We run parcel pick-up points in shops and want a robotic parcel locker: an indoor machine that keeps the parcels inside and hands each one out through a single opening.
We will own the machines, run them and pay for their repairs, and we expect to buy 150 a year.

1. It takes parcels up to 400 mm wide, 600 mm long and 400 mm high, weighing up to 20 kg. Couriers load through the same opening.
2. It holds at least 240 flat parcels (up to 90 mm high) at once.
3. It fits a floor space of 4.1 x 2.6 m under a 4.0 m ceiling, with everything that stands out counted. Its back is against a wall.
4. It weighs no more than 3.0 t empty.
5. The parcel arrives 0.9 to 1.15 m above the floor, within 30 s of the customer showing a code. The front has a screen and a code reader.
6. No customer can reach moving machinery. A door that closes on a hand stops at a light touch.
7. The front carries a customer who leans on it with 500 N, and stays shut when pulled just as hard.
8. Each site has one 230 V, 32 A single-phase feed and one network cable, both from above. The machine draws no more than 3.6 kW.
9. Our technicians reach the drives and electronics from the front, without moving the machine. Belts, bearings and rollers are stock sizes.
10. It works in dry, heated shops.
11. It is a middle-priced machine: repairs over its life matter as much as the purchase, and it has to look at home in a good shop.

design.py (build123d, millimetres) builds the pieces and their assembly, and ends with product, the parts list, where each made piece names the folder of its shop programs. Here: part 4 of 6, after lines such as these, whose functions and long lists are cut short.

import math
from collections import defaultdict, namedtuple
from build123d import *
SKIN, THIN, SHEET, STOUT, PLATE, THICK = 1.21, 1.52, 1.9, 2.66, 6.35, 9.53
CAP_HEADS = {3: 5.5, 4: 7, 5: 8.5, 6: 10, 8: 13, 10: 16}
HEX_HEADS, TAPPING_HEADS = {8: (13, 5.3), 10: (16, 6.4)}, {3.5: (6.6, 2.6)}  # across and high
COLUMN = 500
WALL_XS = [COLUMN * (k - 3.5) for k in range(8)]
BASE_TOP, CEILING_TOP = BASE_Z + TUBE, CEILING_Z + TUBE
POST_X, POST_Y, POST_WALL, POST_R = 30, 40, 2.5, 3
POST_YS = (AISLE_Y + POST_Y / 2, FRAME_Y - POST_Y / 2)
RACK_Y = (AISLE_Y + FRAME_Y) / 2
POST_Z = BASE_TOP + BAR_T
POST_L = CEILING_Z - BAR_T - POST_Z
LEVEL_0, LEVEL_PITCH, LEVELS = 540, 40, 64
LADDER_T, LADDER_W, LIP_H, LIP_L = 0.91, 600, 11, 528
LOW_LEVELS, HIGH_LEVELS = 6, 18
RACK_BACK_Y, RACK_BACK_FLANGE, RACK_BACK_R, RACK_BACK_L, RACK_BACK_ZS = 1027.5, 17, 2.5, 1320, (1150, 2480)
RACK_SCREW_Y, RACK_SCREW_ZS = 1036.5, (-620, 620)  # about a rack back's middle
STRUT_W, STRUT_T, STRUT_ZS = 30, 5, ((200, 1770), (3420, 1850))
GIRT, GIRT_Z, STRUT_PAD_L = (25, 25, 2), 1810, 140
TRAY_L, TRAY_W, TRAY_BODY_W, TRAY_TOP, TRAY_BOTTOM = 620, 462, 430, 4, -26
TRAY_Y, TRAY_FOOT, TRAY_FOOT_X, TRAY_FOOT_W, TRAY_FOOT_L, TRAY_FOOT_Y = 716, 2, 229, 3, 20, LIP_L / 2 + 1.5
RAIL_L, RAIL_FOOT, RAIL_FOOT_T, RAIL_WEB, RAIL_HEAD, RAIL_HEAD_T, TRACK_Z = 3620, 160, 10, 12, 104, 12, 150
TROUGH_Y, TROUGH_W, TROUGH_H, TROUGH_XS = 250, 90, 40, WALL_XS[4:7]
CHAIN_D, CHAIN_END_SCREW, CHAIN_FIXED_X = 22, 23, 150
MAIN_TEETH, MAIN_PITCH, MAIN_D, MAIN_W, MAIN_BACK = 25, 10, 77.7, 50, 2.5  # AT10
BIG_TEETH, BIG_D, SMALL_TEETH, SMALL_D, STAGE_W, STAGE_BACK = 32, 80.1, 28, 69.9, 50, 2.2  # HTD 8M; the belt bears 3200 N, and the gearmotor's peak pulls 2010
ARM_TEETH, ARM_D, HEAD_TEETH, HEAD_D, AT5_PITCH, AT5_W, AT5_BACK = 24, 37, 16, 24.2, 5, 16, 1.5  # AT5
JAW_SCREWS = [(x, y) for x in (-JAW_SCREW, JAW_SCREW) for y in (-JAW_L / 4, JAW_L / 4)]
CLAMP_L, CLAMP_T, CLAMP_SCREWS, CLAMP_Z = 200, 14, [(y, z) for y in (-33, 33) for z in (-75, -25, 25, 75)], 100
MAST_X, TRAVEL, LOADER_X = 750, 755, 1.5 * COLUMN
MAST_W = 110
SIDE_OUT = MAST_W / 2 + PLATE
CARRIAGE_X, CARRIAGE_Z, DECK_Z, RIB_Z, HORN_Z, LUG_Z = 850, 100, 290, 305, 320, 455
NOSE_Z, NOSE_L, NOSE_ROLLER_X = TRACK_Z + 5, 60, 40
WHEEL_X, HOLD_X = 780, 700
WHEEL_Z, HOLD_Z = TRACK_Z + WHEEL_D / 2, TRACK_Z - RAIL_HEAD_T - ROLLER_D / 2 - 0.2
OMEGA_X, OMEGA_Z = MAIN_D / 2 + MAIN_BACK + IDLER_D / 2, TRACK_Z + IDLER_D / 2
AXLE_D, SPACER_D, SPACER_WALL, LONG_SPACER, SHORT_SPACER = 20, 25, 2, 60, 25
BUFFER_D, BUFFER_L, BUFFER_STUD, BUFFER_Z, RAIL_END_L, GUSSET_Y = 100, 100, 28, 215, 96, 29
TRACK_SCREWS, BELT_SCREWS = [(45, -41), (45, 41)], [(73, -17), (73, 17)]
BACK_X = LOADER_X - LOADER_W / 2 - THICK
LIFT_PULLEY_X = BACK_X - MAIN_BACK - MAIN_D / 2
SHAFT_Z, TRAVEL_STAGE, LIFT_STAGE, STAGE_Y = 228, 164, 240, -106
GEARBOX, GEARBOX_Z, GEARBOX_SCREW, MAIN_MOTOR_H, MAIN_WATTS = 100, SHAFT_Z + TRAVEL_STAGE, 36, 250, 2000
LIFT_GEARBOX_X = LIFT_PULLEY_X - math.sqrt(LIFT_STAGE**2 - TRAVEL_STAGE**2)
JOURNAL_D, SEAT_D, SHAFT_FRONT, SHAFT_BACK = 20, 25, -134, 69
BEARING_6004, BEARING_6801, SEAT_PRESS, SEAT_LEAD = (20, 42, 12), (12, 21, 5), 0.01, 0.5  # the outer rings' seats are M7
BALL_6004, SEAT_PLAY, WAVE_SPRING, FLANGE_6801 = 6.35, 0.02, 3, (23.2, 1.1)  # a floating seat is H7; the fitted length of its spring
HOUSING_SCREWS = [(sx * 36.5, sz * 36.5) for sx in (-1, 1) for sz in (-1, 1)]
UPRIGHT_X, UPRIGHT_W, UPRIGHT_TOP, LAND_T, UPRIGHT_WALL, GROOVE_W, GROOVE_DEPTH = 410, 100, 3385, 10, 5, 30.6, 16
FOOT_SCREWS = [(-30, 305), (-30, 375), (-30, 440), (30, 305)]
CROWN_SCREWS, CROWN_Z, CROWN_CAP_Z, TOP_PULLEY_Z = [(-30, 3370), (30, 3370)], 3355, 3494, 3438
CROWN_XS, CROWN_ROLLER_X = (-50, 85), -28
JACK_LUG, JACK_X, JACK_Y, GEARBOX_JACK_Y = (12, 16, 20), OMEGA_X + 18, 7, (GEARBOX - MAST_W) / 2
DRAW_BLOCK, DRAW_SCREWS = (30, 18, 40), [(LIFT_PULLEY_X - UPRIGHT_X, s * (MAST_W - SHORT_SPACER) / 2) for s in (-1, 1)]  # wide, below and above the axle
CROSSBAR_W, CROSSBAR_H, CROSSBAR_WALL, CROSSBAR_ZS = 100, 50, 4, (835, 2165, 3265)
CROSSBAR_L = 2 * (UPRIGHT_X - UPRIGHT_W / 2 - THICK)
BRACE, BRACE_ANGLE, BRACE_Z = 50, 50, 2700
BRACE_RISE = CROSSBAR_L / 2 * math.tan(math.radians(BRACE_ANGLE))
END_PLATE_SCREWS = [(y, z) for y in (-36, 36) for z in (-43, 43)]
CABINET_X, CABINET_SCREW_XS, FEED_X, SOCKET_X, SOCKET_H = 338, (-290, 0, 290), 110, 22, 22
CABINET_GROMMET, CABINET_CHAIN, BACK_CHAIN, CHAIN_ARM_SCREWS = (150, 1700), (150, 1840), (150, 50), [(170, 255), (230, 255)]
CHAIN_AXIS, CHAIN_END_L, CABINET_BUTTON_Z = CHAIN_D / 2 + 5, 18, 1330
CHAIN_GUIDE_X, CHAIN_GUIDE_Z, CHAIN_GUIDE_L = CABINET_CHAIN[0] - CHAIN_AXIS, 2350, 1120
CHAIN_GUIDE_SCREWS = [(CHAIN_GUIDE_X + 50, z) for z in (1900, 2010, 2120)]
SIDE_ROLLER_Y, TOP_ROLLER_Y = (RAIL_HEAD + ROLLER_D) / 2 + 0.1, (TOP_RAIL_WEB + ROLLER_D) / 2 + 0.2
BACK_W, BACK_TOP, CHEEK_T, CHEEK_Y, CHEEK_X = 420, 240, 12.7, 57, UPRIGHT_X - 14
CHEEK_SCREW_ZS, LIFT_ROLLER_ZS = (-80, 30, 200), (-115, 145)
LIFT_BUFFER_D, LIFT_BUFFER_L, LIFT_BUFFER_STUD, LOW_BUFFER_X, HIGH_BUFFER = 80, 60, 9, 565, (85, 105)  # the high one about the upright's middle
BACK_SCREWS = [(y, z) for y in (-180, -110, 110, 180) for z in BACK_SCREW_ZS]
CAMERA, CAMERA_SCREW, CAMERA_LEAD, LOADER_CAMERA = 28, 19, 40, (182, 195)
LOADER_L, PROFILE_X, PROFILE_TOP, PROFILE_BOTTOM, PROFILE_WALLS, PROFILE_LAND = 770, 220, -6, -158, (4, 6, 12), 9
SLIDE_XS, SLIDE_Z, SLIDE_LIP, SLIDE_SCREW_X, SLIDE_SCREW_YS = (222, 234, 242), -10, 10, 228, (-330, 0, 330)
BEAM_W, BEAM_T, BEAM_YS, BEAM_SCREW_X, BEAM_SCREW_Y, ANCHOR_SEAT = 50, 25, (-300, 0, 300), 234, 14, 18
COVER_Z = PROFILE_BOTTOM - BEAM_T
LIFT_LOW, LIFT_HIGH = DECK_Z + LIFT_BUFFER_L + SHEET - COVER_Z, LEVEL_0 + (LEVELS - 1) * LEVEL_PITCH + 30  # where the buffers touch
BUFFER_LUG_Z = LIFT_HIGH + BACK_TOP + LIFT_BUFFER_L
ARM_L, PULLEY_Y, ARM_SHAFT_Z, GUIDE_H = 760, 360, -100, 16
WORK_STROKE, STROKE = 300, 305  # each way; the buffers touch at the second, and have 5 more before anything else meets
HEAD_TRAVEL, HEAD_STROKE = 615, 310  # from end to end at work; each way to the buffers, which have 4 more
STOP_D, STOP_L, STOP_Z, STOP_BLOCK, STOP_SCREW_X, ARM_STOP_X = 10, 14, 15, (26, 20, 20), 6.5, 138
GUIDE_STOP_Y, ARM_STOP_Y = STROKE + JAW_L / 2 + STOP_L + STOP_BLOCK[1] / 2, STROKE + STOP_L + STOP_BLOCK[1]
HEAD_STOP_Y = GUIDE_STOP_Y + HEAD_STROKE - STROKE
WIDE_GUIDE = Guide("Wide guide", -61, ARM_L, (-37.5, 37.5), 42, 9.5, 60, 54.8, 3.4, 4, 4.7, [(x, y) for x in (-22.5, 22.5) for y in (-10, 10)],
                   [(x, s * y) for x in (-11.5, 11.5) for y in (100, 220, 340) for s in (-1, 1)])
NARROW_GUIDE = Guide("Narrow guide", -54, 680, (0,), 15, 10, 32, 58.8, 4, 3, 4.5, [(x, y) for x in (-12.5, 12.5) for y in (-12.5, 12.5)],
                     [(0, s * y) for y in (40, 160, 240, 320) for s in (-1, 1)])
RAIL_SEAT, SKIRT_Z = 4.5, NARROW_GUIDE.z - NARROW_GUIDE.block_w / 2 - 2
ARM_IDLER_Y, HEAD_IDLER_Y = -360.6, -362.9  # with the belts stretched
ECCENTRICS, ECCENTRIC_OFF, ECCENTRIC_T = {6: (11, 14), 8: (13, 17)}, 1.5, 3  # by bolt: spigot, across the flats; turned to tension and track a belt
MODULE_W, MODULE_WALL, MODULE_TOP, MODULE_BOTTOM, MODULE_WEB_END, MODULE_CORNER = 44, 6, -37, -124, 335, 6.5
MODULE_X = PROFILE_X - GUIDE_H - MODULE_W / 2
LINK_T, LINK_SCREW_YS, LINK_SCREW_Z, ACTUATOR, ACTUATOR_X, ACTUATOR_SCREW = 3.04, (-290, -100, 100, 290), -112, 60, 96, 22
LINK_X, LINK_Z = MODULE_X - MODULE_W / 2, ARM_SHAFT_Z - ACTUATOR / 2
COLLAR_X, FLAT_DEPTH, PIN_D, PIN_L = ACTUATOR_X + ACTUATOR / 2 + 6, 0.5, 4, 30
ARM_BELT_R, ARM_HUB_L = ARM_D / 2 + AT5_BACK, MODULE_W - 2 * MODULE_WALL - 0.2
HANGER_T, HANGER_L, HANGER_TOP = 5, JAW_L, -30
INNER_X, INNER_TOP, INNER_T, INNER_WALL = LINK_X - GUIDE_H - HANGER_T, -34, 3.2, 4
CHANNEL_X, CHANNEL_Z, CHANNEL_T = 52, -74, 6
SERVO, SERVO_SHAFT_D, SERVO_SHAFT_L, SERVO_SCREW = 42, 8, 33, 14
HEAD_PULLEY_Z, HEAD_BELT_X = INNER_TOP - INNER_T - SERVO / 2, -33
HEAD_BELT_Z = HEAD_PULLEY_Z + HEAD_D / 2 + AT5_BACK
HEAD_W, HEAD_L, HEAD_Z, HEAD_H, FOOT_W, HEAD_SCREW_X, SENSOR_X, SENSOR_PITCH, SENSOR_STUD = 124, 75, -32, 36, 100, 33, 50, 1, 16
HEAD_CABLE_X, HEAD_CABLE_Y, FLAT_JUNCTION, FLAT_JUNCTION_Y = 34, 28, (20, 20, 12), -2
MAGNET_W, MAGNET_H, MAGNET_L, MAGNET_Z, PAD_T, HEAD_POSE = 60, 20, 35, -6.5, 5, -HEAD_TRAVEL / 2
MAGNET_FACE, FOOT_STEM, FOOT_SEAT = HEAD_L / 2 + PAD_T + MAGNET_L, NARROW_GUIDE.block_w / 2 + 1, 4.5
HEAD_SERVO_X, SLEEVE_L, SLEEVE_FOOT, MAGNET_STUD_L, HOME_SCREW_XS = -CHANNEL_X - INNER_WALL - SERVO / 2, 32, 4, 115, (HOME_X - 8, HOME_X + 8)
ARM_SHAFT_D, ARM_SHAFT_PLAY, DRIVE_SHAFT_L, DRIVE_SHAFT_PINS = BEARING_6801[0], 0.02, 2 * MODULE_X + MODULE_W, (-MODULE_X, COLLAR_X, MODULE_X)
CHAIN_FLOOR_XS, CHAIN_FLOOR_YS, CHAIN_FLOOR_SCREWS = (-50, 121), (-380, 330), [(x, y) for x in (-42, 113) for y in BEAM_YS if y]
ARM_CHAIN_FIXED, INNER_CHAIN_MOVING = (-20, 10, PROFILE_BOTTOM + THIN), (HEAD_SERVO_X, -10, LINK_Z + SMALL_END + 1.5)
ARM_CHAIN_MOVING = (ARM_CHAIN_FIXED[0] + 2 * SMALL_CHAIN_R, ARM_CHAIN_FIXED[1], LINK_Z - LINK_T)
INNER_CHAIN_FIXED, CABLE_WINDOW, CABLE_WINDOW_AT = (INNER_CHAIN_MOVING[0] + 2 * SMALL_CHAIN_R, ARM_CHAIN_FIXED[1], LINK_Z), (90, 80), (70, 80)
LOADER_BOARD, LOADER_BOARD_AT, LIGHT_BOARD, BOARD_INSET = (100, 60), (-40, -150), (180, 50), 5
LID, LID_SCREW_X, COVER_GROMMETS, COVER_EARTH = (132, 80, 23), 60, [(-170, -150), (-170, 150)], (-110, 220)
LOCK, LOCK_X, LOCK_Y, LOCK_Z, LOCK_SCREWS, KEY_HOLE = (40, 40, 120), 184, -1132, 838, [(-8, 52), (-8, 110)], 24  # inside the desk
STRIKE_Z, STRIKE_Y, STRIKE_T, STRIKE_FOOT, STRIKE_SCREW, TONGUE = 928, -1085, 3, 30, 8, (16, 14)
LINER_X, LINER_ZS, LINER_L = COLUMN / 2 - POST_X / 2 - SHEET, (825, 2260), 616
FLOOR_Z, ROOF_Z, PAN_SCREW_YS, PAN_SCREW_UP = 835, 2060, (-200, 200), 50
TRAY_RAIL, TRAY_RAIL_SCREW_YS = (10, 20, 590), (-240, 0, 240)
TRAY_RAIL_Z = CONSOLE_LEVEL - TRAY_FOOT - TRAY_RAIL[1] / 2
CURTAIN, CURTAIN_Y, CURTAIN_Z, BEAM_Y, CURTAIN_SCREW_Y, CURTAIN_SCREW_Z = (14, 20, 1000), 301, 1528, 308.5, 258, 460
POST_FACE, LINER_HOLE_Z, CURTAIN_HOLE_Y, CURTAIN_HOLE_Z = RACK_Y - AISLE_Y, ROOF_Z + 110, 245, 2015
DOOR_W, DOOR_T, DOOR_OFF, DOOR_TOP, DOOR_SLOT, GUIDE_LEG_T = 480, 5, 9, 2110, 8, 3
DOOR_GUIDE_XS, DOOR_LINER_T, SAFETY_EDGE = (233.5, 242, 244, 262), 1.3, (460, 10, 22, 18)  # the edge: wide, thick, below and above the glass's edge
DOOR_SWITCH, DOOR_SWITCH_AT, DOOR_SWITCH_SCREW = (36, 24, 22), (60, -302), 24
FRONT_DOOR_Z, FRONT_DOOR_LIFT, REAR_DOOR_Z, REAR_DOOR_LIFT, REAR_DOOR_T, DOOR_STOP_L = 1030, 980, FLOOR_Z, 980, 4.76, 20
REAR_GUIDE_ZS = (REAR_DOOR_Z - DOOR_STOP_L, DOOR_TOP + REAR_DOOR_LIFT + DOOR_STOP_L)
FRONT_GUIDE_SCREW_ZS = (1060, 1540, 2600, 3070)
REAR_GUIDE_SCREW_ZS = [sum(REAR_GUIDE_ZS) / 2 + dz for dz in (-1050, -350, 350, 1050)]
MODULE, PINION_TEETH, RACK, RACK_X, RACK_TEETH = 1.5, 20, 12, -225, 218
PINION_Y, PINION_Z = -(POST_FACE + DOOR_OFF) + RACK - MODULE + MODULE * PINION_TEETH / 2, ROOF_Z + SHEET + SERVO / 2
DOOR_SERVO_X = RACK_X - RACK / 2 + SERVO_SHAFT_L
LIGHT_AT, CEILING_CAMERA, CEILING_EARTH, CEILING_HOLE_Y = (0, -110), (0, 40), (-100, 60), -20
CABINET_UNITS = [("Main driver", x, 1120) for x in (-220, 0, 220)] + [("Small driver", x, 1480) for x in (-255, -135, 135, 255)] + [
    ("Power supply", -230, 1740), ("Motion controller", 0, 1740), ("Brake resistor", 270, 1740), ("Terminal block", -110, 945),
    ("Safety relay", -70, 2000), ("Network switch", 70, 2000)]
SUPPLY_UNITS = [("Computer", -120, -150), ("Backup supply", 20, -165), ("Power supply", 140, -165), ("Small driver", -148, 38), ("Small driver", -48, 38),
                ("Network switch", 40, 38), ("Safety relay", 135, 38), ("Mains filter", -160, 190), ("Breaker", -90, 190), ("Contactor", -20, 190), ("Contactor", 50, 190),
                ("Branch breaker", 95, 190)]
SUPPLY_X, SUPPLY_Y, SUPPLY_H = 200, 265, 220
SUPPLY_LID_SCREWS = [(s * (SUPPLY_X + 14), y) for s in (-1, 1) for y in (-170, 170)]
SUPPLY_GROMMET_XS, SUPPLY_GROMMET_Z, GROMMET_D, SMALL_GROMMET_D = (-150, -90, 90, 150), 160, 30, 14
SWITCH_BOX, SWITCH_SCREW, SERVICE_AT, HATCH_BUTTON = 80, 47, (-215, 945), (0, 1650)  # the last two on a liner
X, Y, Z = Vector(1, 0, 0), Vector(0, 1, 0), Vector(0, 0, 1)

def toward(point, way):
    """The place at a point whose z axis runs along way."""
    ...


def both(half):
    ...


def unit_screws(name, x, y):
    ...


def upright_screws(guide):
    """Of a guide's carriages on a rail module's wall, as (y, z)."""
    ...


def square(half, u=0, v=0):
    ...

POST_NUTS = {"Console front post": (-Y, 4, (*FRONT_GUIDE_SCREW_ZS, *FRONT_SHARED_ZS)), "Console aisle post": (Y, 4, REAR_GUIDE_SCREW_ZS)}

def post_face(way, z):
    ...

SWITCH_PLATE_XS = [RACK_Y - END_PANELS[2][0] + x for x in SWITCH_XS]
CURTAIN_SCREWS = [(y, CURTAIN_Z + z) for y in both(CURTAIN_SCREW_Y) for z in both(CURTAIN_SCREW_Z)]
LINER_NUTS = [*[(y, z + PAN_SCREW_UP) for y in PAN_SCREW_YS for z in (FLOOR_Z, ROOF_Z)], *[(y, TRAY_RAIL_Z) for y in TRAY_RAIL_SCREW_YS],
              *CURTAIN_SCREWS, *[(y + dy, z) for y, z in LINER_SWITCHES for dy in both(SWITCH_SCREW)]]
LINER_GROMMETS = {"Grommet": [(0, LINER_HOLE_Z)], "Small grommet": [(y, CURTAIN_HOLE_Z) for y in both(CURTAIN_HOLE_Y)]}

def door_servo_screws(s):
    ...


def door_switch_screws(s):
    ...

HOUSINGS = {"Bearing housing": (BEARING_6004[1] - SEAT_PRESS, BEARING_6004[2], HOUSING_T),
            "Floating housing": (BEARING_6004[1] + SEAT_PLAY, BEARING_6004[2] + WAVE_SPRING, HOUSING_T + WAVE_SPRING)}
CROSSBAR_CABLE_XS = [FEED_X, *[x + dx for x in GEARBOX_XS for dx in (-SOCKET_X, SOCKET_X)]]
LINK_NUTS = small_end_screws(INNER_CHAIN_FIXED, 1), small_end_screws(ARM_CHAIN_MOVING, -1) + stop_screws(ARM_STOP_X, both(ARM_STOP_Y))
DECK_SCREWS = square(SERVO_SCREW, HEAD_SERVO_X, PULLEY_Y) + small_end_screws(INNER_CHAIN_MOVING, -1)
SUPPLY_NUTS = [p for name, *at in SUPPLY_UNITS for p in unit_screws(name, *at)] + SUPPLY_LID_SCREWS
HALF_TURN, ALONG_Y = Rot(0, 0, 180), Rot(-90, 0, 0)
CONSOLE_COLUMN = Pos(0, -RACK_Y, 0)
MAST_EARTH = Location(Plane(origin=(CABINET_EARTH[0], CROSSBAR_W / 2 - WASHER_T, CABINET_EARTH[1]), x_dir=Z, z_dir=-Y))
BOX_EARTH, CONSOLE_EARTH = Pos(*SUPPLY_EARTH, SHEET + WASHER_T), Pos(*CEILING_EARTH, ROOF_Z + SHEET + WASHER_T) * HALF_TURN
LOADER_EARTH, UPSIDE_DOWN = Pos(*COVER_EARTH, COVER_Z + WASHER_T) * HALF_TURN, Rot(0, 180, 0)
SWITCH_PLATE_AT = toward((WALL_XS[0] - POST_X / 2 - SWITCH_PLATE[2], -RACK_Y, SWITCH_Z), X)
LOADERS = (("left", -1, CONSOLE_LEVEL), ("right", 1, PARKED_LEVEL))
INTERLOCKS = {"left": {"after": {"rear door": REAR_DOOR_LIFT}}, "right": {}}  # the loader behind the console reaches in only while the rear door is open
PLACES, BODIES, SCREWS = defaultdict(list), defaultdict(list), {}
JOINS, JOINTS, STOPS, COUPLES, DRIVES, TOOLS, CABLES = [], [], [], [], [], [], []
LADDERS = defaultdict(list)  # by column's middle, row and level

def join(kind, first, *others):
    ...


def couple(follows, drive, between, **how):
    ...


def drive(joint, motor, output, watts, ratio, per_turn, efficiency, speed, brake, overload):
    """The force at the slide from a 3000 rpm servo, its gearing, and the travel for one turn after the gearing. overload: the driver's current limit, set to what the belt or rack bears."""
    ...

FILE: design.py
def build_wall(house, x, row):
    """Two posts between two bars, with a ladder on each side that faces a column. row: -1 in front, 1 behind."""
    wall, turn = house.aside(f"wall {x:.0f} {'front' if row < 0 else 'back'}"), Pos(x, 0, 0) * Rot(0, 0, 90 - 90 * row)
    console = row < 0 and abs(x) < COLUMN
    foot = wall.put("Wall bar", turn * Pos(0, 0, BASE_TOP))
    kinds = ("Console aisle post", "Console front post") if console else ("Post", "Outer post")
    places = [turn * Pos(0, y, POST_Z) for y in POST_YS]
    posts = [wall.put(kind, at, Z) for kind, at in zip(kinds, places)]
    sheets, backed = [foot, wall.put("Wall bar", turn * Pos(0, 0, POST_Z + POST_L), Z)], []
    for s in (-1, 1):
        if abs(x + s * COLUMN) > WALL_XS[-1]:
            continue
        lined = console and s * x < 0
        backed += [] if lined else [s]
        for piece, first, count in [("Low ladder", 0, LOW_LEVELS), ("High ladder", LEVELS - HIGH_LEVELS, HIGH_LEVELS)] if lined else [("Ladder", 0, LEVELS)]:
            z = LEVEL_0 + (first + (count - 1) / 2) * LEVEL_PITCH - LADDER_T / 2
            sheets.append(wall.put(piece, toward((x + s * POST_X / 2, row * (RACK_Y if lined else TRAY_Y), z), X * s), X * s))
            for level in range(first, first + count):
                LADDERS[x + s * COLUMN / 2, row, level].append(sheets[-1])
        if lined:
            liner = wall.aside(f"liner {(s + 3) // 2}", at=CONSOLE_COLUMN * Rot(0, 0, 90 + 90 * s))
            sheets.append(liner.put("Liner", Location()))
            liner.clinch_nuts(sheets[-1], -X, [(LINER_X + SHEET, y, z) for y, z in LINER_NUTS])
            wall.fit(liner, X * s)
            liner.steps = wall.steps
            for piece, points in LINER_GROMMETS.items():
                liner.grommets(sheets[-1], piece, -X, [(LINER_X + SHEET, y, z) for y, z in points])
    if x == WALL_XS[0] and row < 0:
        plate = wall.aside("switch plate", at=SWITCH_PLATE_AT)
        sheets.append(plate.put("Switch plate", Location()))
        plate.clinch_nuts(sheets[-1], -Z, [(u, v, SHEET) for u in SWITCH_PLATE_XS for v in both(SWITCH_SCREW)])
        wall.fit(plate, -X)
    if abs(x) == WALL_XS[-1]:
        out, (first, second) = X * math.copysign(1, x), STRUT_ZS
        pads = {GIRT_Z: (first[1], GIRT_Z, second[1])} if x * row > 0 else {z: [z] for z in (first[0], GIRT_Z, second[0])}
        for z, nuts in pads.items():
            middle = Vector(x, row * POST_YS[1]) + out * (POST_X + POST_Y) / 2
            join("weld", posts[1], pad := wall.put("Strut pad", Pos(middle + Z * z) * Rot(0, 0, 90 - 90 * out.X), out))
            wall.rivet_nuts(pad, 6, -out, [middle + out * POST_Y / 2 + Z * nut for nut in nuts])
    for name, kind, at in zip(posts, kinds, places):
        join("weld", name, *sheets)  # MIG at the bars, TIG stitches along the sheets' edges
        if kind in POST_NUTS:
            way, m, heights = POST_NUTS[kind]
            wall.rivet_nuts(name, m, (at * Pos(way)).position - at.position, [(at * Pos(post_face(way, z))).position for z in heights])
    for s in backed:
        wall.rivet_nuts(posts[1], 5, -X * s, [(x + s * POST_X / 2, row * RACK_SCREW_Y, z + dz) for z in RACK_BACK_ZS for dz in RACK_SCREW_ZS])
    house.fit(wall, X if console and x > 0 else Z, 100)


def build_supply_box(house):
    box = house.aside("supply box", at=CONSOLE_COLUMN * Pos(0, 0, POST_Z))
    base = box.put("Supply base", Location())
    box.clinch_nuts(base, Z, SUPPLY_NUTS)
    box.grommets(base, "Grommet", Y, [(x, SUPPLY_Y - SHEET, SUPPLY_GROMMET_Z) for x in SUPPLY_GROMMET_XS])
    box.electrics(SUPPLY_UNITS, lambda x, y: Pos(x, y, SHEET))
    box.earth_stud(BOX_EARTH, SHEET)
    box.put("Supply lid", Location(), Z, SUPPLY_H + 10)
    box.screws("Button screw", 4, 6, -Z, [(x, y, SHEET + SKIN) for x, y in SUPPLY_LID_SCREWS])
    house.fit(box, Z, 40)


def build_axle(mast, name, at, wheels, side, spacer="Short spacer"):
    """A fixed axle between two plates, with two wheels, or one idler in its middle; wheels: (piece, body, y)."""
    unit = mast.aside(name + " axle", at=at * ALONG_Y)
    unit.put("Axle", Location())
    if len(wheels) > 1:
        unit.put("Long spacer", Pos(0, 0, -LONG_SPACER / 2), Z, MAST_W)
    names = [unit.put(piece, Pos(0, 0, y), Z * math.copysign(1, y), MAST_W, body) for piece, body, y in wheels]
    for s in (-1, 1) if len(wheels) == 1 else ():
        unit.put(spacer, Pos(0, 0, s * (MAST_W - SHORT_SPACER) / 2 - SHORT_SPACER / 2), Z * s, 30)
    mast.fit(unit, side, 150)
    for s in (-1, 1):
        mast.bolts(10, 20, -Y * s, [at.position + Y * s * SIDE_OUT])
    for piece, body, y in wheels:
        mast.joint(body, "hinge", at.position + Y * y, Y)
    return names


def build_main_drive(mast, name, shaft_x, gearbox_x, stage_piece, belt_piece):
    """A shaft in two bearing cartridges, and the gearmotor that turns it through a short belt."""
    shaft_body, output_body = f"{name} shaft", f"{name} gearbox"
    centre, output_at = Pos(shaft_x, 0, SHAFT_Z) * ALONG_Y, Pos(gearbox_x, 0, GEARBOX_Z) * ALONG_Y * HALF_TURN

    def cartridge(s):
        """The front bearing locates the shaft, and the back one floats."""
        unit = mast.aside(f"{name} bearing {'front' if s < 0 else 'back'}", at=toward((shaft_x, s * MAST_W / 2, SHAFT_Z), Y * s))
        seat = unit.put(piece := "Bearing housing" if s < 0 else "Floating housing", Location())
        if s > 0:
            unit.put("Wave spring", Pos(0, 0, BEARING_6004[2]), -Z, 20)
        inner = unit.bearing("Bearing 6004" if s < 0 else "Floating bearing", Location(), seat if s < 0 else None, shaft_body)
        mast.fit(unit, Y * s, 70)
        mast.screws("Button screw", 6, 16 if s < 0 else 20, -Y * s, [(shaft_x + x, s * (SIDE_OUT + HOUSINGS[piece][2]), SHAFT_Z + z) for x, z in HOUSING_SCREWS])
        return inner

    rings = [cartridge(1)]
    unit = mast.aside(shaft_body, shaft_body, centre)
    shaft = unit.put("Main shaft", Location())
    unit.put("Wide key", Location(), X, 10)
    main = unit.put("Main pulley", Location(), Z, MAST_W)
    unit.set_screw(6, 12, Location(), SEAT_D / 2)
    mast.fit(unit, -Y, 200)
    join("press", shaft, *rings, cartridge(-1))
    mast.put("Key", centre * Pos(0, 0, STAGE_Y), X, 10, shaft_body)
    driven = mast.put(stage_piece, centre * Pos(0, 0, STAGE_Y), -Y, 65, shaft_body)
    mast.set_screw(6, 12, centre * Pos(0, 0, STAGE_Y), JOURNAL_D / 2, shaft_body)
    mast.put("Nut M10", Pos(gearbox_x, GEARBOX_JACK_Y, DECK_Z), Z, 20)  # locks the jack screw, whose head raises the gearbox to tension the short belt
    mast.screws("Hex screw", 10, 55, -Z, [(gearbox_x, GEARBOX_JACK_Y, GEARBOX_Z - GEARBOX / 2 - HEX_HEADS[10][1])])
    seat = Pos(gearbox_x, -MAST_W / 2, GEARBOX_Z)
    motor, output = mast.step([mast.copy("Main gearmotor", seat), mast.copy("Main gearmotor output", seat * UPSIDE_DOWN, output_body)], Y, 200)
    mast.bolts(8, 20, Y, [(x, -SIDE_OUT, z) for x, z in square(GEARBOX_SCREW, gearbox_x, GEARBOX_Z)])
    driver = mast.put("Big stage pulley", output_at * Pos(0, 0, STAGE_Y), -Y, 65, output_body)
    mast.set_screw(6, 12, output_at * Pos(0, 0, STAGE_Y), JOURNAL_D / 2, output_body)
    loop = mast.thread_on(belt_piece, Location(Plane(origin=(shaft_x, STAGE_Y, SHAFT_Z), x_dir=(gearbox_x - shaft_x, 0, TRAVEL_STAGE), z_dir=Y)))
    mast.joint(shaft_body, "hinge", centre.position, Y)
    mast.joint(output_body, "hinge", output_at.position, Y)
    couple(output_body, shaft_body, [driver, driven], belt=loop)
    return main, motor, output


def build_guide(bench, guide, at, block_y, block_body):
    """A guide rail with its carriages."""
    way = (at * Pos(Z)).position - at.position
    _, *blocks = bench.step([bench.copy(guide.name + " rail", at), *[bench.copy(guide.name + " carriage", at * Pos(0, block_y + y, 0), block_body) for y in guide.blocks]], way, 50)
    bench.screws("Screw", guide.m, 10, -way, [(at * Pos(x, y, guide.rail_h - RAIL_SEAT)).position for x, y in guide.rail_screws])
    if block_y:  # the carriage is pushed to the rail's middle, off the screws
        bench.steps[-1]["aside"] = {block: bench.way(-Y * block_y) for block in blocks}


def build_inner_loader(arm, name):
    inner, head_body, pulley_body, idler_body = arm.aside(f"{name} inner loader", f"{name} inner loader"), f"{name} head", f"{name} head pulley", f"{name} head idler"
    deck = inner.put("Inner loader", Location())
    inner.grommets(deck, "Channel grommet", Z, [(HEAD_CABLE_X, HEAD_CABLE_Y, CHANNEL_Z - CHANNEL_T)])
    join("glue", deck, inner.put("Flat junction", Pos(HEAD_CABLE_X, FLAT_JUNCTION_Y, CHANNEL_Z), Z))
    seat = Pos(HEAD_SERVO_X, PULLEY_Y, HEAD_PULLEY_Z)
    motor, output = inner.step([inner.copy("Head servo", seat), inner.copy("Head servo output", seat, pulley_body)], [-X * (SERVO_SHAFT_L + 1), -Z * 60])
    inner.put("Chain post", Location(), -Z)
    inner.screws("Countersunk screw", 4, 10, -Z, [(x, y, INNER_TOP) for x, y in DECK_SCREWS])
    inner.small_chain_end(Pos(*INNER_CHAIN_MOVING) * UPSIDE_DOWN)
    drive_at, idler_at = (toward((HEAD_BELT_X, y, HEAD_PULLEY_Z), X) for y in (PULLEY_Y, HEAD_IDLER_Y))
    driver = inner.put("Head pulley", drive_at, [X * 25, Z * 50], body=pulley_body)
    inner.set_screw(4, 6, drive_at, SERVO_SHAFT_D / 2 - FLAT_DEPTH, pulley_body)
    wall = toward((-CHANNEL_X, HEAD_IDLER_Y, HEAD_PULLEY_Z), X)
    idler, _ = inner.step([inner.copy("Head idler", idler_at, idler_body), inner.copy("Head idler sleeve", wall)], Z, 50)
    inner.eccentric(6, wall.position - X * INNER_WALL, -1, [-X * 12, -Y * 40])
    inner.screws("Screw", 6, 50, -X, [wall.position + X * SLEEVE_L], out=[Z * 50])
    inner.put("Flange nut", wall * Pos(0, 0, -INNER_WALL - ECCENTRIC_T) * Rot(180, 0, 0), [-X * 14, -Y * 40])
    build_guide(inner, NARROW_GUIDE, Pos(0, 0, CHANNEL_Z), HEAD_POSE, head_body)
    buffers = inner.end_stops(Pos(0, 0, CHANNEL_Z), HEAD_STOP_Y)
    foot = inner.aside(f"{name} head foot", head_body, Pos(0, HEAD_POSE, 0))
    stem = foot.put("Head foot", Location())
    join("glue", stem, foot.put("Flat junction", Pos(HEAD_CABLE_X, 0, HEAD_BELT_Z) * UPSIDE_DOWN, -Z, 20))
    jaw = foot.put("Belt jaw", Pos(HEAD_BELT_X, 0, HEAD_BELT_Z), -Z, 20)
    foot.screws("Screw", 4, 12, -Z, [(HEAD_BELT_X + x, y, HEAD_Z - 6) for x, y in JAW_SCREWS])
    inner.fit(foot, Z, 40)
    inner.screws("Screw", 3, 25, -Z, [(x, HEAD_POSE + y, HEAD_Z - FOOT_SEAT) for x, y in NARROW_GUIDE.block_screws], head_body)
    loop = inner.thread_on("Head belt", Location(Plane(origin=idler_at.position, x_dir=Y, z_dir=X)))
    head = inner.aside(f"{name} magnets", head_body, Pos(0, HEAD_POSE, 0))
    top = head.put("Magnet block", Location())
    head.put("Magnet stud", toward((0, MAGNET_STUD_L / 2, MAGNET_Z), Y), Y, MAGNET_STUD_L)  # in thread-locking fluid; the pads give enough to turn both magnets level
    for s in (-1, 1):
        head.put("Magnet pad", toward((0, s * HEAD_L / 2, MAGNET_Z), Y * s), Y * s, 25)
        head.put("Electromagnet", toward((0, s * (HEAD_L / 2 + PAD_T), MAGNET_Z), Y * s), Y * s, 25)
        head.stud_on("Tray sensor", Y * s, [(s * SENSOR_X, s * HEAD_L / 2, MAGNET_Z)])
    inner.fit(head, Z, 40)
    inner.screws("Screw", 5, 40, -Z, [(x, HEAD_POSE, HEAD_Z + HEAD_H - 6) for x in both(HEAD_SCREW_X)], head_body)
    inner.slide(head_body, (0, HEAD_POSE, CHANNEL_Z + NARROW_GUIDE.rail_h), Y, [(s * HEAD_STROKE - HEAD_POSE, stem, b) for s, b in zip((-1, 1), buffers)], **INTERLOCKS[name])
    inner.joint(pulley_body, "hinge", drive_at.position, X)
    inner.joint(idler_body, "hinge", idler_at.position, X)
    couple(pulley_body, head_body, [driver, jaw], belt=loop)
    couple(idler_body, pulley_body, [idler, driver], belt=loop)
    drive(head_body, motor, output, 200, 5, HEAD_TEETH * AT5_PITCH, 0.85, 800, False, 1.4)
    TOOLS.append({"on": top, "at": head.point((0, MAGNET_FACE, MAGNET_Z)), "payload_kg": 20})
    return inner

def build_loader(lift, name):
    """Housing, telescopic arm, inner loader and head; the mast is at -x."""
    loader = lift.aside(f"{name} loader", at=Pos(LOADER_X, 0, 0))
    arm, shaft_body, inner_body = loader.aside(f"{name} arm", f"{name} arm"), f"{name} arm shaft", f"{name} inner loader"
    sides, rings, pulleys, idlers, inner_stops = [Rot(0, 0, 0), HALF_TURN], [], [], [], []
    plate, under = arm.put("Connection plate", Location()), LINK_Z - LINK_T
    for nuts, way, z in zip(LINK_NUTS, (Z, -Z), (under, LINK_Z)):
        arm.clinch_nuts(plate, way, [(x, y, z) for x, y in nuts])
    arm.small_chain_end(Pos(*INNER_CHAIN_FIXED))
    arm.small_chain_end(Pos(*ARM_CHAIN_MOVING) * UPSIDE_DOWN)
    arm_stops = arm.end_stops(Pos(ARM_STOP_X, 0, under) * UPSIDE_DOWN, ARM_STOP_Y)
    seat = Pos(ACTUATOR_X, PULLEY_Y, ARM_SHAFT_Z)
    motor, output = arm.step([arm.copy("Arm actuator", seat), arm.copy("Arm actuator sleeve", seat, shaft_body)], Z)
    for s in (1, -1):
        module, idler_body = arm.aside(f"{name} rail module {(s + 3) // 2}", at=Pos(s * MODULE_X, 0, 0)), f"{name} arm idler {(s + 3) // 2}"
        profile = module.put("Rail module", Location())
        for w in (-1, 1):
            inside = toward((w * (MODULE_W / 2 - MODULE_WALL - FLANGE_6801[1]), PULLEY_Y, ARM_SHAFT_Z), X * w)
            rings.append(module.bearing("Bearing 6801", inside, profile, shaft_body, [-X * w * 8, Y * 40]))
        pulleys.append(module.put("Arm pulley", toward((0, PULLEY_Y, ARM_SHAFT_Z), X), Y, 50, shaft_body))
        at = toward((0, ARM_IDLER_Y, ARM_SHAFT_Z), -X * s)
        idlers.append(module.put("Arm idler", at, -Y, 50, idler_body))
        for w in (-1, 1):
            module.eccentric(8, at.position + X * w * MODULE_W / 2, w, X * w)
        module.screws("Screw", 8, 60, -X * s, [at.position + X * s * (MODULE_W / 2 + ECCENTRIC_T)])
        module.put("Lock nut M8", at * Pos(0, 0, MODULE_W / 2 + ECCENTRIC_T), -X * s, 20)
        outside, inside = (Pos(w * MODULE_W / 2, 0, guide.z) * Rot(0, 90 * w, 0) for guide, w in ((WIDE_GUIDE, s), (NARROW_GUIDE, -s)))
        build_guide(module, WIDE_GUIDE, outside, 0, lift.body)
        build_guide(module, NARROW_GUIDE, inside, 0, inner_body)
        inner_stops.append(module.end_stops(inside, GUIDE_STOP_Y))
        module.joint(idler_body, "hinge", at.position, X)
        arm.fit(module, X * s, 40)
    at = toward((0, PULLEY_Y, ARM_SHAFT_Z), X)
    shaft = arm.put("Drive shaft", at, X, DRIVE_SHAFT_L + 10, shaft_body)
    join("glue", shaft, *rings)  # a retaining compound that lets go again
    join("press", shaft, *arm.put("Cross pin", [Pos(x, PULLEY_Y, ARM_SHAFT_Z - PIN_L / 2) for x in DRIVE_SHAFT_PINS], Z, 80, shaft_body))
    for s in (1, -1):
        arm.screws("Button screw", 5, 8, X * s, [(s * (LINK_X - LINK_T), y, LINK_SCREW_Z) for y in LINK_SCREW_YS])
    arm.screws("Button screw", 5, 10, Z, [(x, y, under) for x, y in square(ACTUATOR_SCREW, ACTUATOR_X, PULLEY_Y)])
    hangers, upper_jaws = [], []
    for k, turn in enumerate(sides):
        hanger = arm.aside(f"{name} hanger {k + 1}", inner_body, turn)
        hangers.append(hanger.put("Hanger", Location()))
        upper_jaws.append(hanger.put("Belt jaw", Pos(MODULE_X, 0, ARM_SHAFT_Z + ARM_BELT_R), -Z, 20))
        hanger.screws("Screw", 4, 10, -Z, [(MODULE_X + x, y, ARM_SHAFT_Z + ARM_BELT_R + HANGER_T) for x, y in JAW_SCREWS])
        arm.fit(hanger, Z)
    inner = build_inner_loader(arm, name)
    arm.fit(inner, Z)
    for s in (-1, 1):
        arm.screws("Screw", 3, 12, X * s, [(s * (INNER_X - INNER_WALL), y, z) for y, z in upright_screws(NARROW_GUIDE)], inner_body)

    loader.put("Middle beam", Location())
    loader.put("Belt anchor", [Pos(x, 0, 0) for x in (MODULE_X, -MODULE_X)], Z)
    lower_jaws = loader.put("Belt jaw", [Pos(x, 0, ARM_SHAFT_Z - ARM_BELT_R) * Rot(0, 180, 0) for x in (MODULE_X, -MODULE_X)], Z)
    loader.screws("Screw", 4, 50, Z, [(x + dx, y, COVER_Z + ANCHOR_SEAT) for x in both(MODULE_X) for dx, y in JAW_SCREWS])
    loader.put("Home sensor", Location(), -Y, 20)
    loader.screws("Screw", 3, 16, Y, [(x, -BEAM_W / 2 - 10, COVER_Z + BEAM_T / 2) for x in HOME_SCREW_XS])
    post = loader.stop_block(Pos(ARM_STOP_X, 0, PROFILE_BOTTOM))
    loader.put("Chain floor", Pos(0, 0, PROFILE_BOTTOM), Z)
    loader.small_chain_end(Pos(*ARM_CHAIN_FIXED) * HALF_TURN, 12)
    loader.put("Cross beam", [Pos(0, y, 0) for y in BEAM_YS if y], -Z)
    loader.screws("Button screw", 4, 8, -Z, [(x, y, PROFILE_BOTTOM + THIN) for x, y in CHAIN_FLOOR_SCREWS])
    loader.fit(arm, Z)
    loops = []
    for s in (1, -1):
        loader.steps.append({"put": [arm.copy("Arm belt", Location(Plane(origin=(s * MODULE_X, ARM_IDLER_Y, ARM_SHAFT_Z), x_dir=Y, z_dir=X)))], "in_place": "threaded"})
        loops += loader.steps[-1]["put"]
    for s, turn in zip((1, -1), sides):
        loader.put("Side profile", turn, X * s)
        loader.screws("Screw", 4, 8, -X * s, [(s * (PROFILE_X + PROFILE_WALLS[0]), y, z) for y, z in upright_screws(WIDE_GUIDE)])
        loader.put("Slide rail", turn, Z)
        loader.screws("Countersunk screw", 4, 16, -Z, [(s * SLIDE_SCREW_X, y, -TRAY_FOOT) for y in SLIDE_SCREW_YS])
    cover, bottom = loader.aside(f"{name} bottom cover"), COVER_Z - SHEET
    sheet = cover.put("Bottom cover", Location())
    cover.board("Loader board", LOADER_BOARD, Pos(*LOADER_BOARD_AT, bottom), sheet)
    cover.put("Junction lid", Pos(*LOADER_BOARD_AT, COVER_Z), Z)
    cover.put("Tapping screw", [toward((LOADER_BOARD_AT[0] + x, LOADER_BOARD_AT[1], bottom), -Z) for x in both(LID_SCREW_X)], -Z, 12)
    cover.grommets(sheet, "Grommet", -Z, [(x, y, COVER_Z) for x, y in COVER_GROMMETS])
    cover.earth_stud(LOADER_EARTH, SHEET)
    loader.fit(cover, -Z)
    loader.screws("Button screw", 6, 40, Z, [(x, y + dy, bottom) for x in both(BEAM_SCREW_X) for y in BEAM_YS for dy in both(BEAM_SCREW_Y)])

    loader.slide(arm.body, (0, 0, WIDE_GUIDE.z), Y, [(-STROKE, post, arm_stops[1]), (STROKE, post, arm_stops[0])], **INTERLOCKS[name])
    arm.slide(inner_body, (0, 0, NARROW_GUIDE.z), Y, [(end, hangers[0], stop) for end, stop in zip(both(STROKE), inner_stops[0])])
    arm.joint(shaft_body, "hinge", at.position, X)
    couple(shaft_body, arm.body, [pulleys[0], lower_jaws[0]], belt=loops[0], ratio=-360 / (ARM_TEETH * AT5_PITCH))
    couple(inner_body, arm.body, [upper_jaws[0], lower_jaws[0]], belt=loops[0], ratio=1)
    for k, s in enumerate((1, -1)):
        couple(f"{name} arm idler {(s + 3) // 2}", shaft_body, [idlers[k], pulleys[k]], belt=loops[k])
    drive(arm.body, motor, output, 400, 10, ARM_TEETH * AT5_PITCH, 0.85, 400, False, 1.4)
    return loader, sheet


def build_lift(mast, name, s, level, main, motor, output):
    """Carriage, top pulley, belt and loader on one upright; the left one is the right one turned about the mast's middle."""
    side, body = mast.aside(name, at=Rot(0, 0, 90 - 90 * s)), f"{name} lift"
    side.steps = mast.steps
    low, = side.stud_on("Lift buffer", Z, [(LOW_BUFFER_X, 0, DECK_Z)])
    lift, face = side.aside(body + " carriage", body, Pos(0, 0, level)), BACK_X + THICK
    plate = lift.put("Back plate", Pos(face, 0, 0))
    lift.grommets(plate, "Plate grommet", X, [(BACK_X, s * LOADER_CAMERA[0], LOADER_CAMERA[1] - CAMERA_LEAD)])
    for w in (-1, 1):
        lift.put("Cheek", Pos(0, w * (CHEEK_Y + CHEEK_T / 2), 0), -X)
        lift.screws("Countersunk screw", 6, 25, -X, [(face, w * (CHEEK_Y + CHEEK_T / 2), z) for z in CHEEK_SCREW_ZS])
        lift.stud_on("Combined roller", -Y * w, [(UPRIGHT_X, w * CHEEK_Y, z) for z in LIFT_ROLLER_ZS])
    clamp = lift.put("Lift clamp", toward((BACK_X, 0, CLAMP_Z), X), -X, 20)
    lift.screws("Screw", 6, 20, -X, [(face, y, CLAMP_Z + z) for y, z in CLAMP_SCREWS])
    lift.eared("Camera", toward((face, s * LOADER_CAMERA[0], LOADER_CAMERA[1]), X), [(x, 0) for x in both(CAMERA_SCREW)])
    lift.chain_end(Location(Plane(origin=(BACK_X, s * BACK_CHAIN[0], BACK_CHAIN[1]), x_dir=Z, z_dir=-X)))
    side.fit(lift, Z, UPRIGHT_TOP - level - PROFILE_BOTTOM + 20)
    crown = side.aside(f"{name} crown", at=Pos(UPRIGHT_X, 0, 0))
    cap = crown.put("Crown cap", Location())
    cheeks = {w: crown.put("Crown cheek", Pos(0, y, 0), Y * w) for w, y in ((1, MAST_W / 2), (-1, -SIDE_OUT))}
    join("weld", cap, *cheeks.values())
    join("weld", cheeks[-s], crown.put("Buffer lug", Pos(0, 0, BUFFER_LUG_Z + CHEEK_T / 2) * Rot(90 + 90 * s, 0, 0), -Y * s))  # in front, clear of the chain
    crown.track_rollers(Z, [(CROWN_ROLLER_X, y, CROWN_CAP_Z + THICK) for y in both(TOP_ROLLER_Y)], THICK)
    top, = build_axle(crown, f"{name} top", Pos(LIFT_PULLEY_X - UPRIGHT_X, 0, TOP_PULLEY_Z), [("Top pulley", f"{name} top pulley", 0)], -Z, "Draw block")
    crown.screws("Hex screw", 8, 45, -Z, [(x, y, CROWN_CAP_Z + THICK) for x, y in DRAW_SCREWS])
    high, = crown.stud_on("Lift buffer", -Z, [(HIGH_BUFFER[0], -s * HIGH_BUFFER[1], BUFFER_LUG_Z)])
    side.fit(crown, Z)
    for w in (-1, 1):
        side.screws("Screw", 8, 16, -Y * w, [(UPRIGHT_X + x, w * SIDE_OUT, z) for x, z in CROWN_SCREWS])
    loop = side.thread_on("Lift belt", Location(Plane(origin=(LIFT_PULLEY_X, 0, SHAFT_Z), x_dir=Z, z_dir=Y)))
    loader, cover = build_loader(lift, name)
    side.fit(loader, X)
    side.screws("Screw", 6, 20, X, [(BACK_X, y, level + z) for y, z in BACK_SCREWS], body)
    side.slide(body, (UPRIGHT_X, 0, level), Z, [(round(LIFT_LOW - level, 1), cover, low), (LIFT_HIGH - level, plate, high)])
    couple(f"{body} shaft", body, [main, clamp], belt=loop, ratio=-s * 360 / (MAIN_TEETH * MAIN_PITCH))
    couple(f"{name} top pulley", f"{body} shaft", [top, main], belt=loop)
    drive(body, motor, output, MAIN_WATTS, 7 * SMALL_TEETH / BIG_TEETH, MAIN_TEETH * MAIN_PITCH, 0.92, 2000, True, 2)
    return loader


def build_mast(house, belt_run):
    mast = house.aside("mast", "mast", Pos(MAST_X, 0, 0))
    deck = mast.put("Carriage deck", Location())
    plates = [mast.put("Carriage front", Pos(0, -SIDE_OUT, 0), -Y), mast.put("Carriage back", Pos(0, MAST_W / 2, 0), Y)]
    join("weld", deck, *plates)
    noses = [mast.put("Carriage nose", Rot(0, 0, 90 - 90 * s) * Pos(CARRIAGE_X, 0, 0), X * s) for s in (-1, 1)]
    for nose in noses:
        join("weld", nose, *plates)
    for s, plate in zip((-1, 1), plates):
        lugs = [Location(Plane(origin=(w * JACK_X, s * SIDE_OUT, OMEGA_Z), x_dir=X * w, z_dir=Z * w * s)) for w in (-1, 1)]
        join("weld", plate, *mast.put("Jack lug", lugs, Y * s))
    mast.track_rollers(-Z, [(x, y, NOSE_Z) for x in both(CARRIAGE_X + NOSE_ROLLER_X) for y in both(SIDE_ROLLER_Y)], PLATE)
    for s in (-1, 1):
        mast.track_rollers(-Y * s, [(x, s * MAST_W / 2, HOLD_Z) for x in both(HOLD_X)], PLATE)
    for k, x in enumerate(both(WHEEL_X)):
        wheels = [("Wheel", f"wheel {2 * k + j + 1}", y) for j, y in enumerate(both((MAST_W + LONG_SPACER) / 4))]
        build_axle(mast, f"wheel {k + 1}", Pos(x, 0, WHEEL_Z), wheels, -Z)
    for k, x in enumerate(both(OMEGA_X)):
        build_axle(mast, f"omega {k + 1}", Pos(x, 0, OMEGA_Z), [("Omega idler", f"omega idler {k + 1}", 0)], -Z)
        way = X * (1 - 2 * k)
        mast.screws("Set screw", 8, 30, way, [Vector(x, y, OMEGA_Z) - way * (CAP_HEADS[10] / 2 + 30) for y in both(SIDE_OUT + JACK_Y)])
    mast.put("Upright", [turn * Pos(UPRIGHT_X, 0, 0) for turn in (HALF_TURN, Location())], Z, 200)
    for s in (-1, 1):
        mast.screws("Screw", 8, 16, -Y * s, [(w * (UPRIGHT_X + x), s * SIDE_OUT, z) for w in (-1, 1) for x, z in FOOT_SCREWS])
    bars = [("Lower crossbar", CROSSBAR_ZS[0], 0), ("Upper crossbar", CROSSBAR_ZS[1], 0), ("Upper crossbar", CROSSBAR_ZS[2], 0), ("Brace", BRACE_Z, BRACE_RISE)]
    for piece, z, rise in bars:
        bar = mast.aside(f"mast bar {z}")
        tube = bar.put(piece, Pos(0, 0, z) * Rot(0, BRACE_ANGLE if rise else 0, 0))
        join("weld", tube, *[bar.put("End plate", Pos(s * CROSSBAR_L / 2, 0, z - s * rise) * Rot(0, 0, 90 - 90 * s), X * s) for s in (-1, 1)])
        for s in (-1, 1) if z in CROSSBAR_ZS[:2] else ():
            bar.rivet_nuts(tube, 5, -Y * s, [(x, s * CROSSBAR_W / 2, z) for x in CABINET_SCREW_XS])
        if z == CROSSBAR_ZS[0]:
            bar.grommets(tube, "Crossbar grommet", Z, [(x, 0, z - CROSSBAR_H / 2) for x in CROSSBAR_CABLE_XS])
        mast.fit(bar, -Y, 130)
        for s in (-1, 1):
            for w in (-1, 1):
                mast.bolts(8, 20, X * s, [(s * CROSSBAR_L / 2, y, z - s * rise + dz) for y, dz in END_PLATE_SCREWS if y * w > 0], out=[Y * w * 60])
    main, motor, output = build_main_drive(mast, "travel", 0, 0, "Big stage pulley", "Travel stage belt")
    couple("travel shaft", "mast", [main, belt_run], belt=mast.thread_on("Travel belt omega", Location()), ratio=-360 / (MAIN_TEETH * MAIN_PITCH))
    drive("mast", motor, output, MAIN_WATTS, 7, MAIN_TEETH * MAIN_PITCH, 0.92, 1750, True, 2)
    loaders = []
    for name, s, level in LOADERS:
        parts = build_main_drive(mast, f"{name} lift", s * LIFT_PULLEY_X, s * LIFT_GEARBOX_X, "Small stage pulley", "Lift stage belt")
        loaders.append(build_lift(mast, name, s, level, *parts))
    cabinet, inside = mast.aside("mast cabinet"), CROSSBAR_W / 2
    back = cabinet.put("Cabinet back", Pos(0, inside + SHEET, 0) * HALF_TURN)
    cabinet.clinch_nuts(back, -Y, [(x, inside + SHEET, z) for name, *at in CABINET_UNITS for x, z in unit_screws(name, *at)])
    cabinet.clinch_nuts(back, Y, [(s * x, inside, z) for s in (-1, 1) for x, z in CHAIN_GUIDE_SCREWS])
    cabinet.electrics(CABINET_UNITS, lambda x, z: toward((x, inside, z), -Y))
    cabinet.earth_stud(MAST_EARTH, SHEET)
    cabinet.grommets(back, "Grommet", Y, [(x, inside, CABINET_GROMMET[1]) for x in both(CABINET_GROMMET[0])])
    for s in (-1, 1):
        guide = cabinet.aside(f"chain guide {(s + 3) // 2}")
        sheet = guide.put("Chain guide", Pos(0, 0, CHAIN_GUIDE_Z) * Rot(0, 90 - 90 * s, 0))
        guide.clinch_nuts(sheet, X * s, [(s * (CHAIN_GUIDE_X - SHEET), BACK_CHAIN[0] + y, CABINET_CHAIN[1]) for y in both(CHAIN_END_SCREW)])
        guide.chain_end(Location(Plane(origin=(s * CHAIN_GUIDE_X, BACK_CHAIN[0], CABINET_CHAIN[1]), x_dir=Z, z_dir=X * s)))  # in one plane with the lift's
        cabinet.fit(guide, Y)
        cabinet.screws("Button screw", 4, 8, -Y, [(s * x, inside + 2 * SHEET, z) for x, z in CHAIN_GUIDE_SCREWS])
    mast.fit(cabinet, Y, 120)
    mast.screws("Button screw", 5, 12, -Y, [(x, inside + SHEET, z) for x in CABINET_SCREW_XS for z in CROSSBAR_ZS[:2]])
    lid = mast.aside("cabinet lid")
    lid.clinch_nuts(lid.put("Cabinet lid", Pos(0, -inside - SKIN, 0)), -Y, [(x, -inside, CABINET_BUTTON_Z) for x in both(SWITCH_SCREW)])
    lid.switch("Stop button", toward((0, -inside - SKIN, CABINET_BUTTON_Z), -Y))
    mast.fit(lid, -Y)
    mast.screws("Button screw", 5, 12, Y, [(x, -inside - SKIN, z) for x in CABINET_SCREW_XS for z in CROSSBAR_ZS[:2]])
    arm, (x, y, z) = mast.aside("chain arm"), CHAIN_ARM_END
    arm.clinch_nuts(arm.put("Chain arm", Location()), Z, [(x, y + dy, z - STOUT) for dy in both(CHAIN_END_SCREW)])
    mast.fit(arm, Y)
    mast.screws("Button screw", 6, 10, -Y, [(x, SIDE_OUT + STOUT, z) for x, z in CHAIN_ARM_SCREWS])
    mast.chain_end(Pos(*CHAIN_ARM_END))
    house.fit(mast, X, RAIL_L / 2 - MAST_X + CARRIAGE_X + NOSE_L + 20)
    return noses, loaders


CHAIN_ARM_END = (sum(x for x, _ in CHAIN_ARM_SCREWS) / 2, TROUGH_Y, CHAIN_ARM_SCREWS[0][1] - 30 + STOUT)


def build_rail_end(house, at):
    """Over the last 400 the driver's safe speed limit falls toward each end."""
    end = house.aside("", at=at)
    end.steps = house.steps
    bracket = end.aside(f"rail end {len(PLACES['Rail end']) + 1}")
    join("weld", bracket.put("Rail end", Location()), *bracket.put("Rail gusset", [Pos(0, y, 0) for y in both(GUSSET_Y)], X, 100))
    end.fit(bracket, X, 120)
    for length, screws in ((20, TRACK_SCREWS), (25, BELT_SCREWS)):
        end.screws("Screw", 8, length, -Z, [(x, y, TRACK_Z + PLATE) for x, y in screws])
    stop = end.put("Travel buffer", toward((0, 0, BUFFER_Z), -X), -X, BUFFER_STUD + 2)
    end.put("Nut M10", toward((PLATE, 0, BUFFER_Z), X), X, BUFFER_STUD)
    return stop


def build_door(console, name, guides, screw_zs, pane, liner, bottom, lift, speed, motor, output, pinion):
    """A door in two guides on the posts' face at -y; guides: piece and place of the left one and the right one."""
    face, stops = -POST_FACE, []
    for s, (piece, at) in zip((-1, 1), guides):
        guide = console.aside(f"{name} guide {(s + 3) // 2}")
        x = s * sum(DOOR_GUIDE_XS[:2]) / 2
        profile = guide.put(piece, Pos(0, face, 0) * at)
        stops = guide.put("Door stop", [Pos(x, face - DOOR_OFF - DOOR_T / 2, z) for z in (bottom - DOOR_STOP_L, DOOR_TOP + lift)], -X * s, 15)
        strip = guide.put(liner, Pos(0, face - DOOR_OFF - DOOR_T / 2, (bottom + DOOR_TOP + lift) / 2) * Rot(0, 90 - 90 * s, 0), -X * s, 15)
        join("glue", profile, *stops, strip)
        if s > 0:
            door = console.aside(name, name, Pos(0, face - DOOR_OFF, 0))
            leaf = door.put(pane, Location())
            teeth = door.put("Long rack", Pos(RACK_X, 0, PINION_Z), Y)
            join("glue", leaf, teeth, door.put("Door tag", Pos(DOOR_SWITCH_AT[0], 0, ROOF_Z + SHEET), Y))
            if name == "customer door":
                join("glue", leaf, door.put("Safety edge", Pos(0, -DOOR_T / 2, bottom), -Z))
            console.fit(door, [X * 8, -Y * 25])
        console.fit(guide, [X * s * 10, -Y * 20])
        console.screws("Countersunk screw", 4, 12, Y, [(s * COLUMN / 2, face - GUIDE_LEG_T, z) for z in screw_zs])
    console.slide(name, (0, face - DOOR_OFF, bottom), Z, [(0, leaf, stops[0]), (lift, leaf, stops[1])])
    console.joint(name + " pinion", "hinge", (RACK_X, PINION_Y, PINION_Z), X)
    couple(name + " pinion", name, [pinion, teeth], ratio=-360 / (math.pi * MODULE * PINION_TEETH))
    drive(name, motor, output, 200, 5, math.pi * MODULE * PINION_TEETH, 0.85, speed, True, 1.4)


def build_inner_console(house):
    console = house.aside("inner console", at=CONSOLE_COLUMN)
    console.steps = house.steps
    ceiling, ends, drives = console.aside("console ceiling"), {"customer door": Location(), "rear door": HALF_TURN}, {}
    sheet = ceiling.put("Console ceiling", Location())
    ceiling.board("Light board", LIGHT_BOARD, Pos(*LIGHT_AT, ROOF_Z + SHEET) * Rot(0, 180, 0), sheet)
    ceiling.clinch_nuts(sheet, -Z, [(CEILING_CAMERA[0] + x, CEILING_CAMERA[1], ROOF_Z + SHEET) for x in both(CAMERA_SCREW)])
    ceiling.grommets(sheet, "Grommet", Z, [(0, CEILING_HOLE_Y, ROOF_Z)])
    ceiling.earth_stud(CONSOLE_EARTH, SHEET)
    ceiling.eared("Camera", toward((*CEILING_CAMERA, ROOF_Z), -Z), [(x, 0) for x in both(CAMERA_SCREW)])
    for (name, turn), s in zip(ends.items(), (1, -1)):
        seat, body = turn * Pos(DOOR_SERVO_X + SERVO / 2, PINION_Y, PINION_Z) * HALF_TURN, name + " pinion"
        motor, output = ceiling.step([ceiling.copy("Door servo", seat), ceiling.copy("Door servo output", seat, body)], Z)
        ceiling.screws("Button screw", 4, 8, Z, [(x, y, ROOF_Z) for x, y in door_servo_screws(s)])
        at = seat * toward((SERVO / 2 + SERVO_SHAFT_L - RACK / 2, 0, 0), X)
        drives[name] = motor, output, ceiling.put("Pinion", at, -X * s, 30, body)
        ceiling.set_screw(4, 6, at * Pos(0, 0, -RACK / 2 - 5), SERVO_SHAFT_D / 2 - FLAT_DEPTH, body)
        ceiling.clinch_nuts(sheet, Z, [(x, y, ROOF_Z) for x, y in door_switch_screws(s)])
        ceiling.eared("Door switch", turn * Pos(*DOOR_SWITCH_AT, ROOF_Z + SHEET), [(x, 0) for x in both(DOOR_SWITCH_SCREW)])
    console.put("Console floor", Location(), -Y, 2 * POST_FACE + 20)
    console.fit(ceiling, -Y, 2 * POST_FACE + 20)
    front = [-Y * 2 * POST_FACE]
    for s, piece, place in ((-1, "Service switch", SERVICE_AT), (1, "Stop button", HATCH_BUTTON)):
        turn = Rot(0, 0, 90 - 90 * s)
        console.screws("Button screw", 4, 6, X * s, [(s * (LINER_X - SHEET), y, z + PAN_SCREW_UP) for y in PAN_SCREW_YS for z in (FLOOR_Z, ROOF_Z)], out=[-X * s * 8, Z * 50, *front])
        console.put("Tray rail", turn, -X * s)
        console.screws("Countersunk screw", 4, 14, X * s, [(s * (LINER_X - TRAY_RAIL[0]), y, TRAY_RAIL_Z) for y in TRAY_RAIL_SCREW_YS])
        console.put("Light curtain", [Pos(0, 0, CURTAIN_Z) * turn * Rot(flip, 0, 0) for flip in (0, 180)], -X * s)
        console.screws("Button screw", 4, 8, X * s, [(s * (LINER_X - 3), y, z) for y, z in CURTAIN_SCREWS], out=[-X * s * 70, *front])
        console.switch(piece, toward((s * LINER_X, *place), -X * s), out=[-X * s * 70, *front])
    bracket, foot = console.aside("strike"), Vector(LOCK_X, RACK_Y + STRIKE_Y, STRIKE_Z)
    bracket.clinch_nuts(bracket.put("Strike bracket", Location()), Z, [foot + X * x for x in both(STRIKE_SCREW)])
    strike = bracket.eared("Lock strike", Pos(foot + Z * STOUT), [(x, 0) for x in both(STRIKE_SCREW)], STRIKE_T)
    console.fit(bracket, [-X * 20, -Y * 200])
    console.screws("Button screw", 4, 8, X, [(LINER_X - STOUT, SERVICE_AT[0] + y, SERVICE_AT[1]) for y in both(SWITCH_SCREW)], out=[-X * 70, *front])
    build_door(console, "customer door", [("Left door guide", Location()), ("Right door guide", Location())], FRONT_GUIDE_SCREW_ZS,
               "Customer door", "Door liner", FRONT_DOOR_Z, FRONT_DOOR_LIFT, 300, *drives["customer door"])
    console.at *= HALF_TURN
    build_door(console, "rear door", [("Rear door guide", Pos(0, 0, sum(REAR_GUIDE_ZS)) * Rot(0, 180, 0)), ("Rear door guide", Location())], REAR_GUIDE_SCREW_ZS,
               "Rear door", "Rear door liner", REAR_DOOR_Z, REAR_DOOR_LIFT, 500, *drives["rear door"])
    return strike


def build_tray(house, at, side, body=None):
    unit = house.aside(f"tray {len(PLACES['Tray']) + 1}", body, at)
    tray = unit.put("Tray", Location())
    plate = unit.put("Tray plate", Location(), -Z, 35)
    join("snap", tray, plate)
    house.fit(unit, side)
    return tray


# 266 trays: one is on a loader, and the empty ones are parked at the top, which leaves the slots near the console free.
STOCK, CONSOLE_STOCK = range(LEVELS - 20, LEVELS), range(LEVELS - 5, LEVELS)


def build_stock(house):
    for row in (-1, 1):
        for column in range(-3, 4):
            console = row < 0 and column == 0
            for level in CONSOLE_STOCK if console else STOCK:
                tray = build_tray(house, Pos(column * COLUMN, row * (RACK_Y if console else TRAY_Y), LEVEL_0 + level * LEVEL_PITCH),
                                  [Z * (TRAY_FOOT + 0.5), Y * row * (TRAY_L + 40)])
                join("rests", tray, *LADDERS[column * COLUMN, row, level])
            for z in () if console else RACK_BACK_ZS:
                house.put("Rack back", Pos(column * COLUMN, row * RACK_BACK_Y, z) * Rot(0, 0, 90 - 90 * row), Y * row, 30)
                for s in (-1, 1):
                    x = column * COLUMN + s * ((COLUMN - POST_X) / 2 - LADDER_T)
                    house.screws("Button screw", 5, 12, X * s, [(x, row * RACK_SCREW_Y, z + dz) for dz in RACK_SCREW_ZS], out=[Y * row * 30])
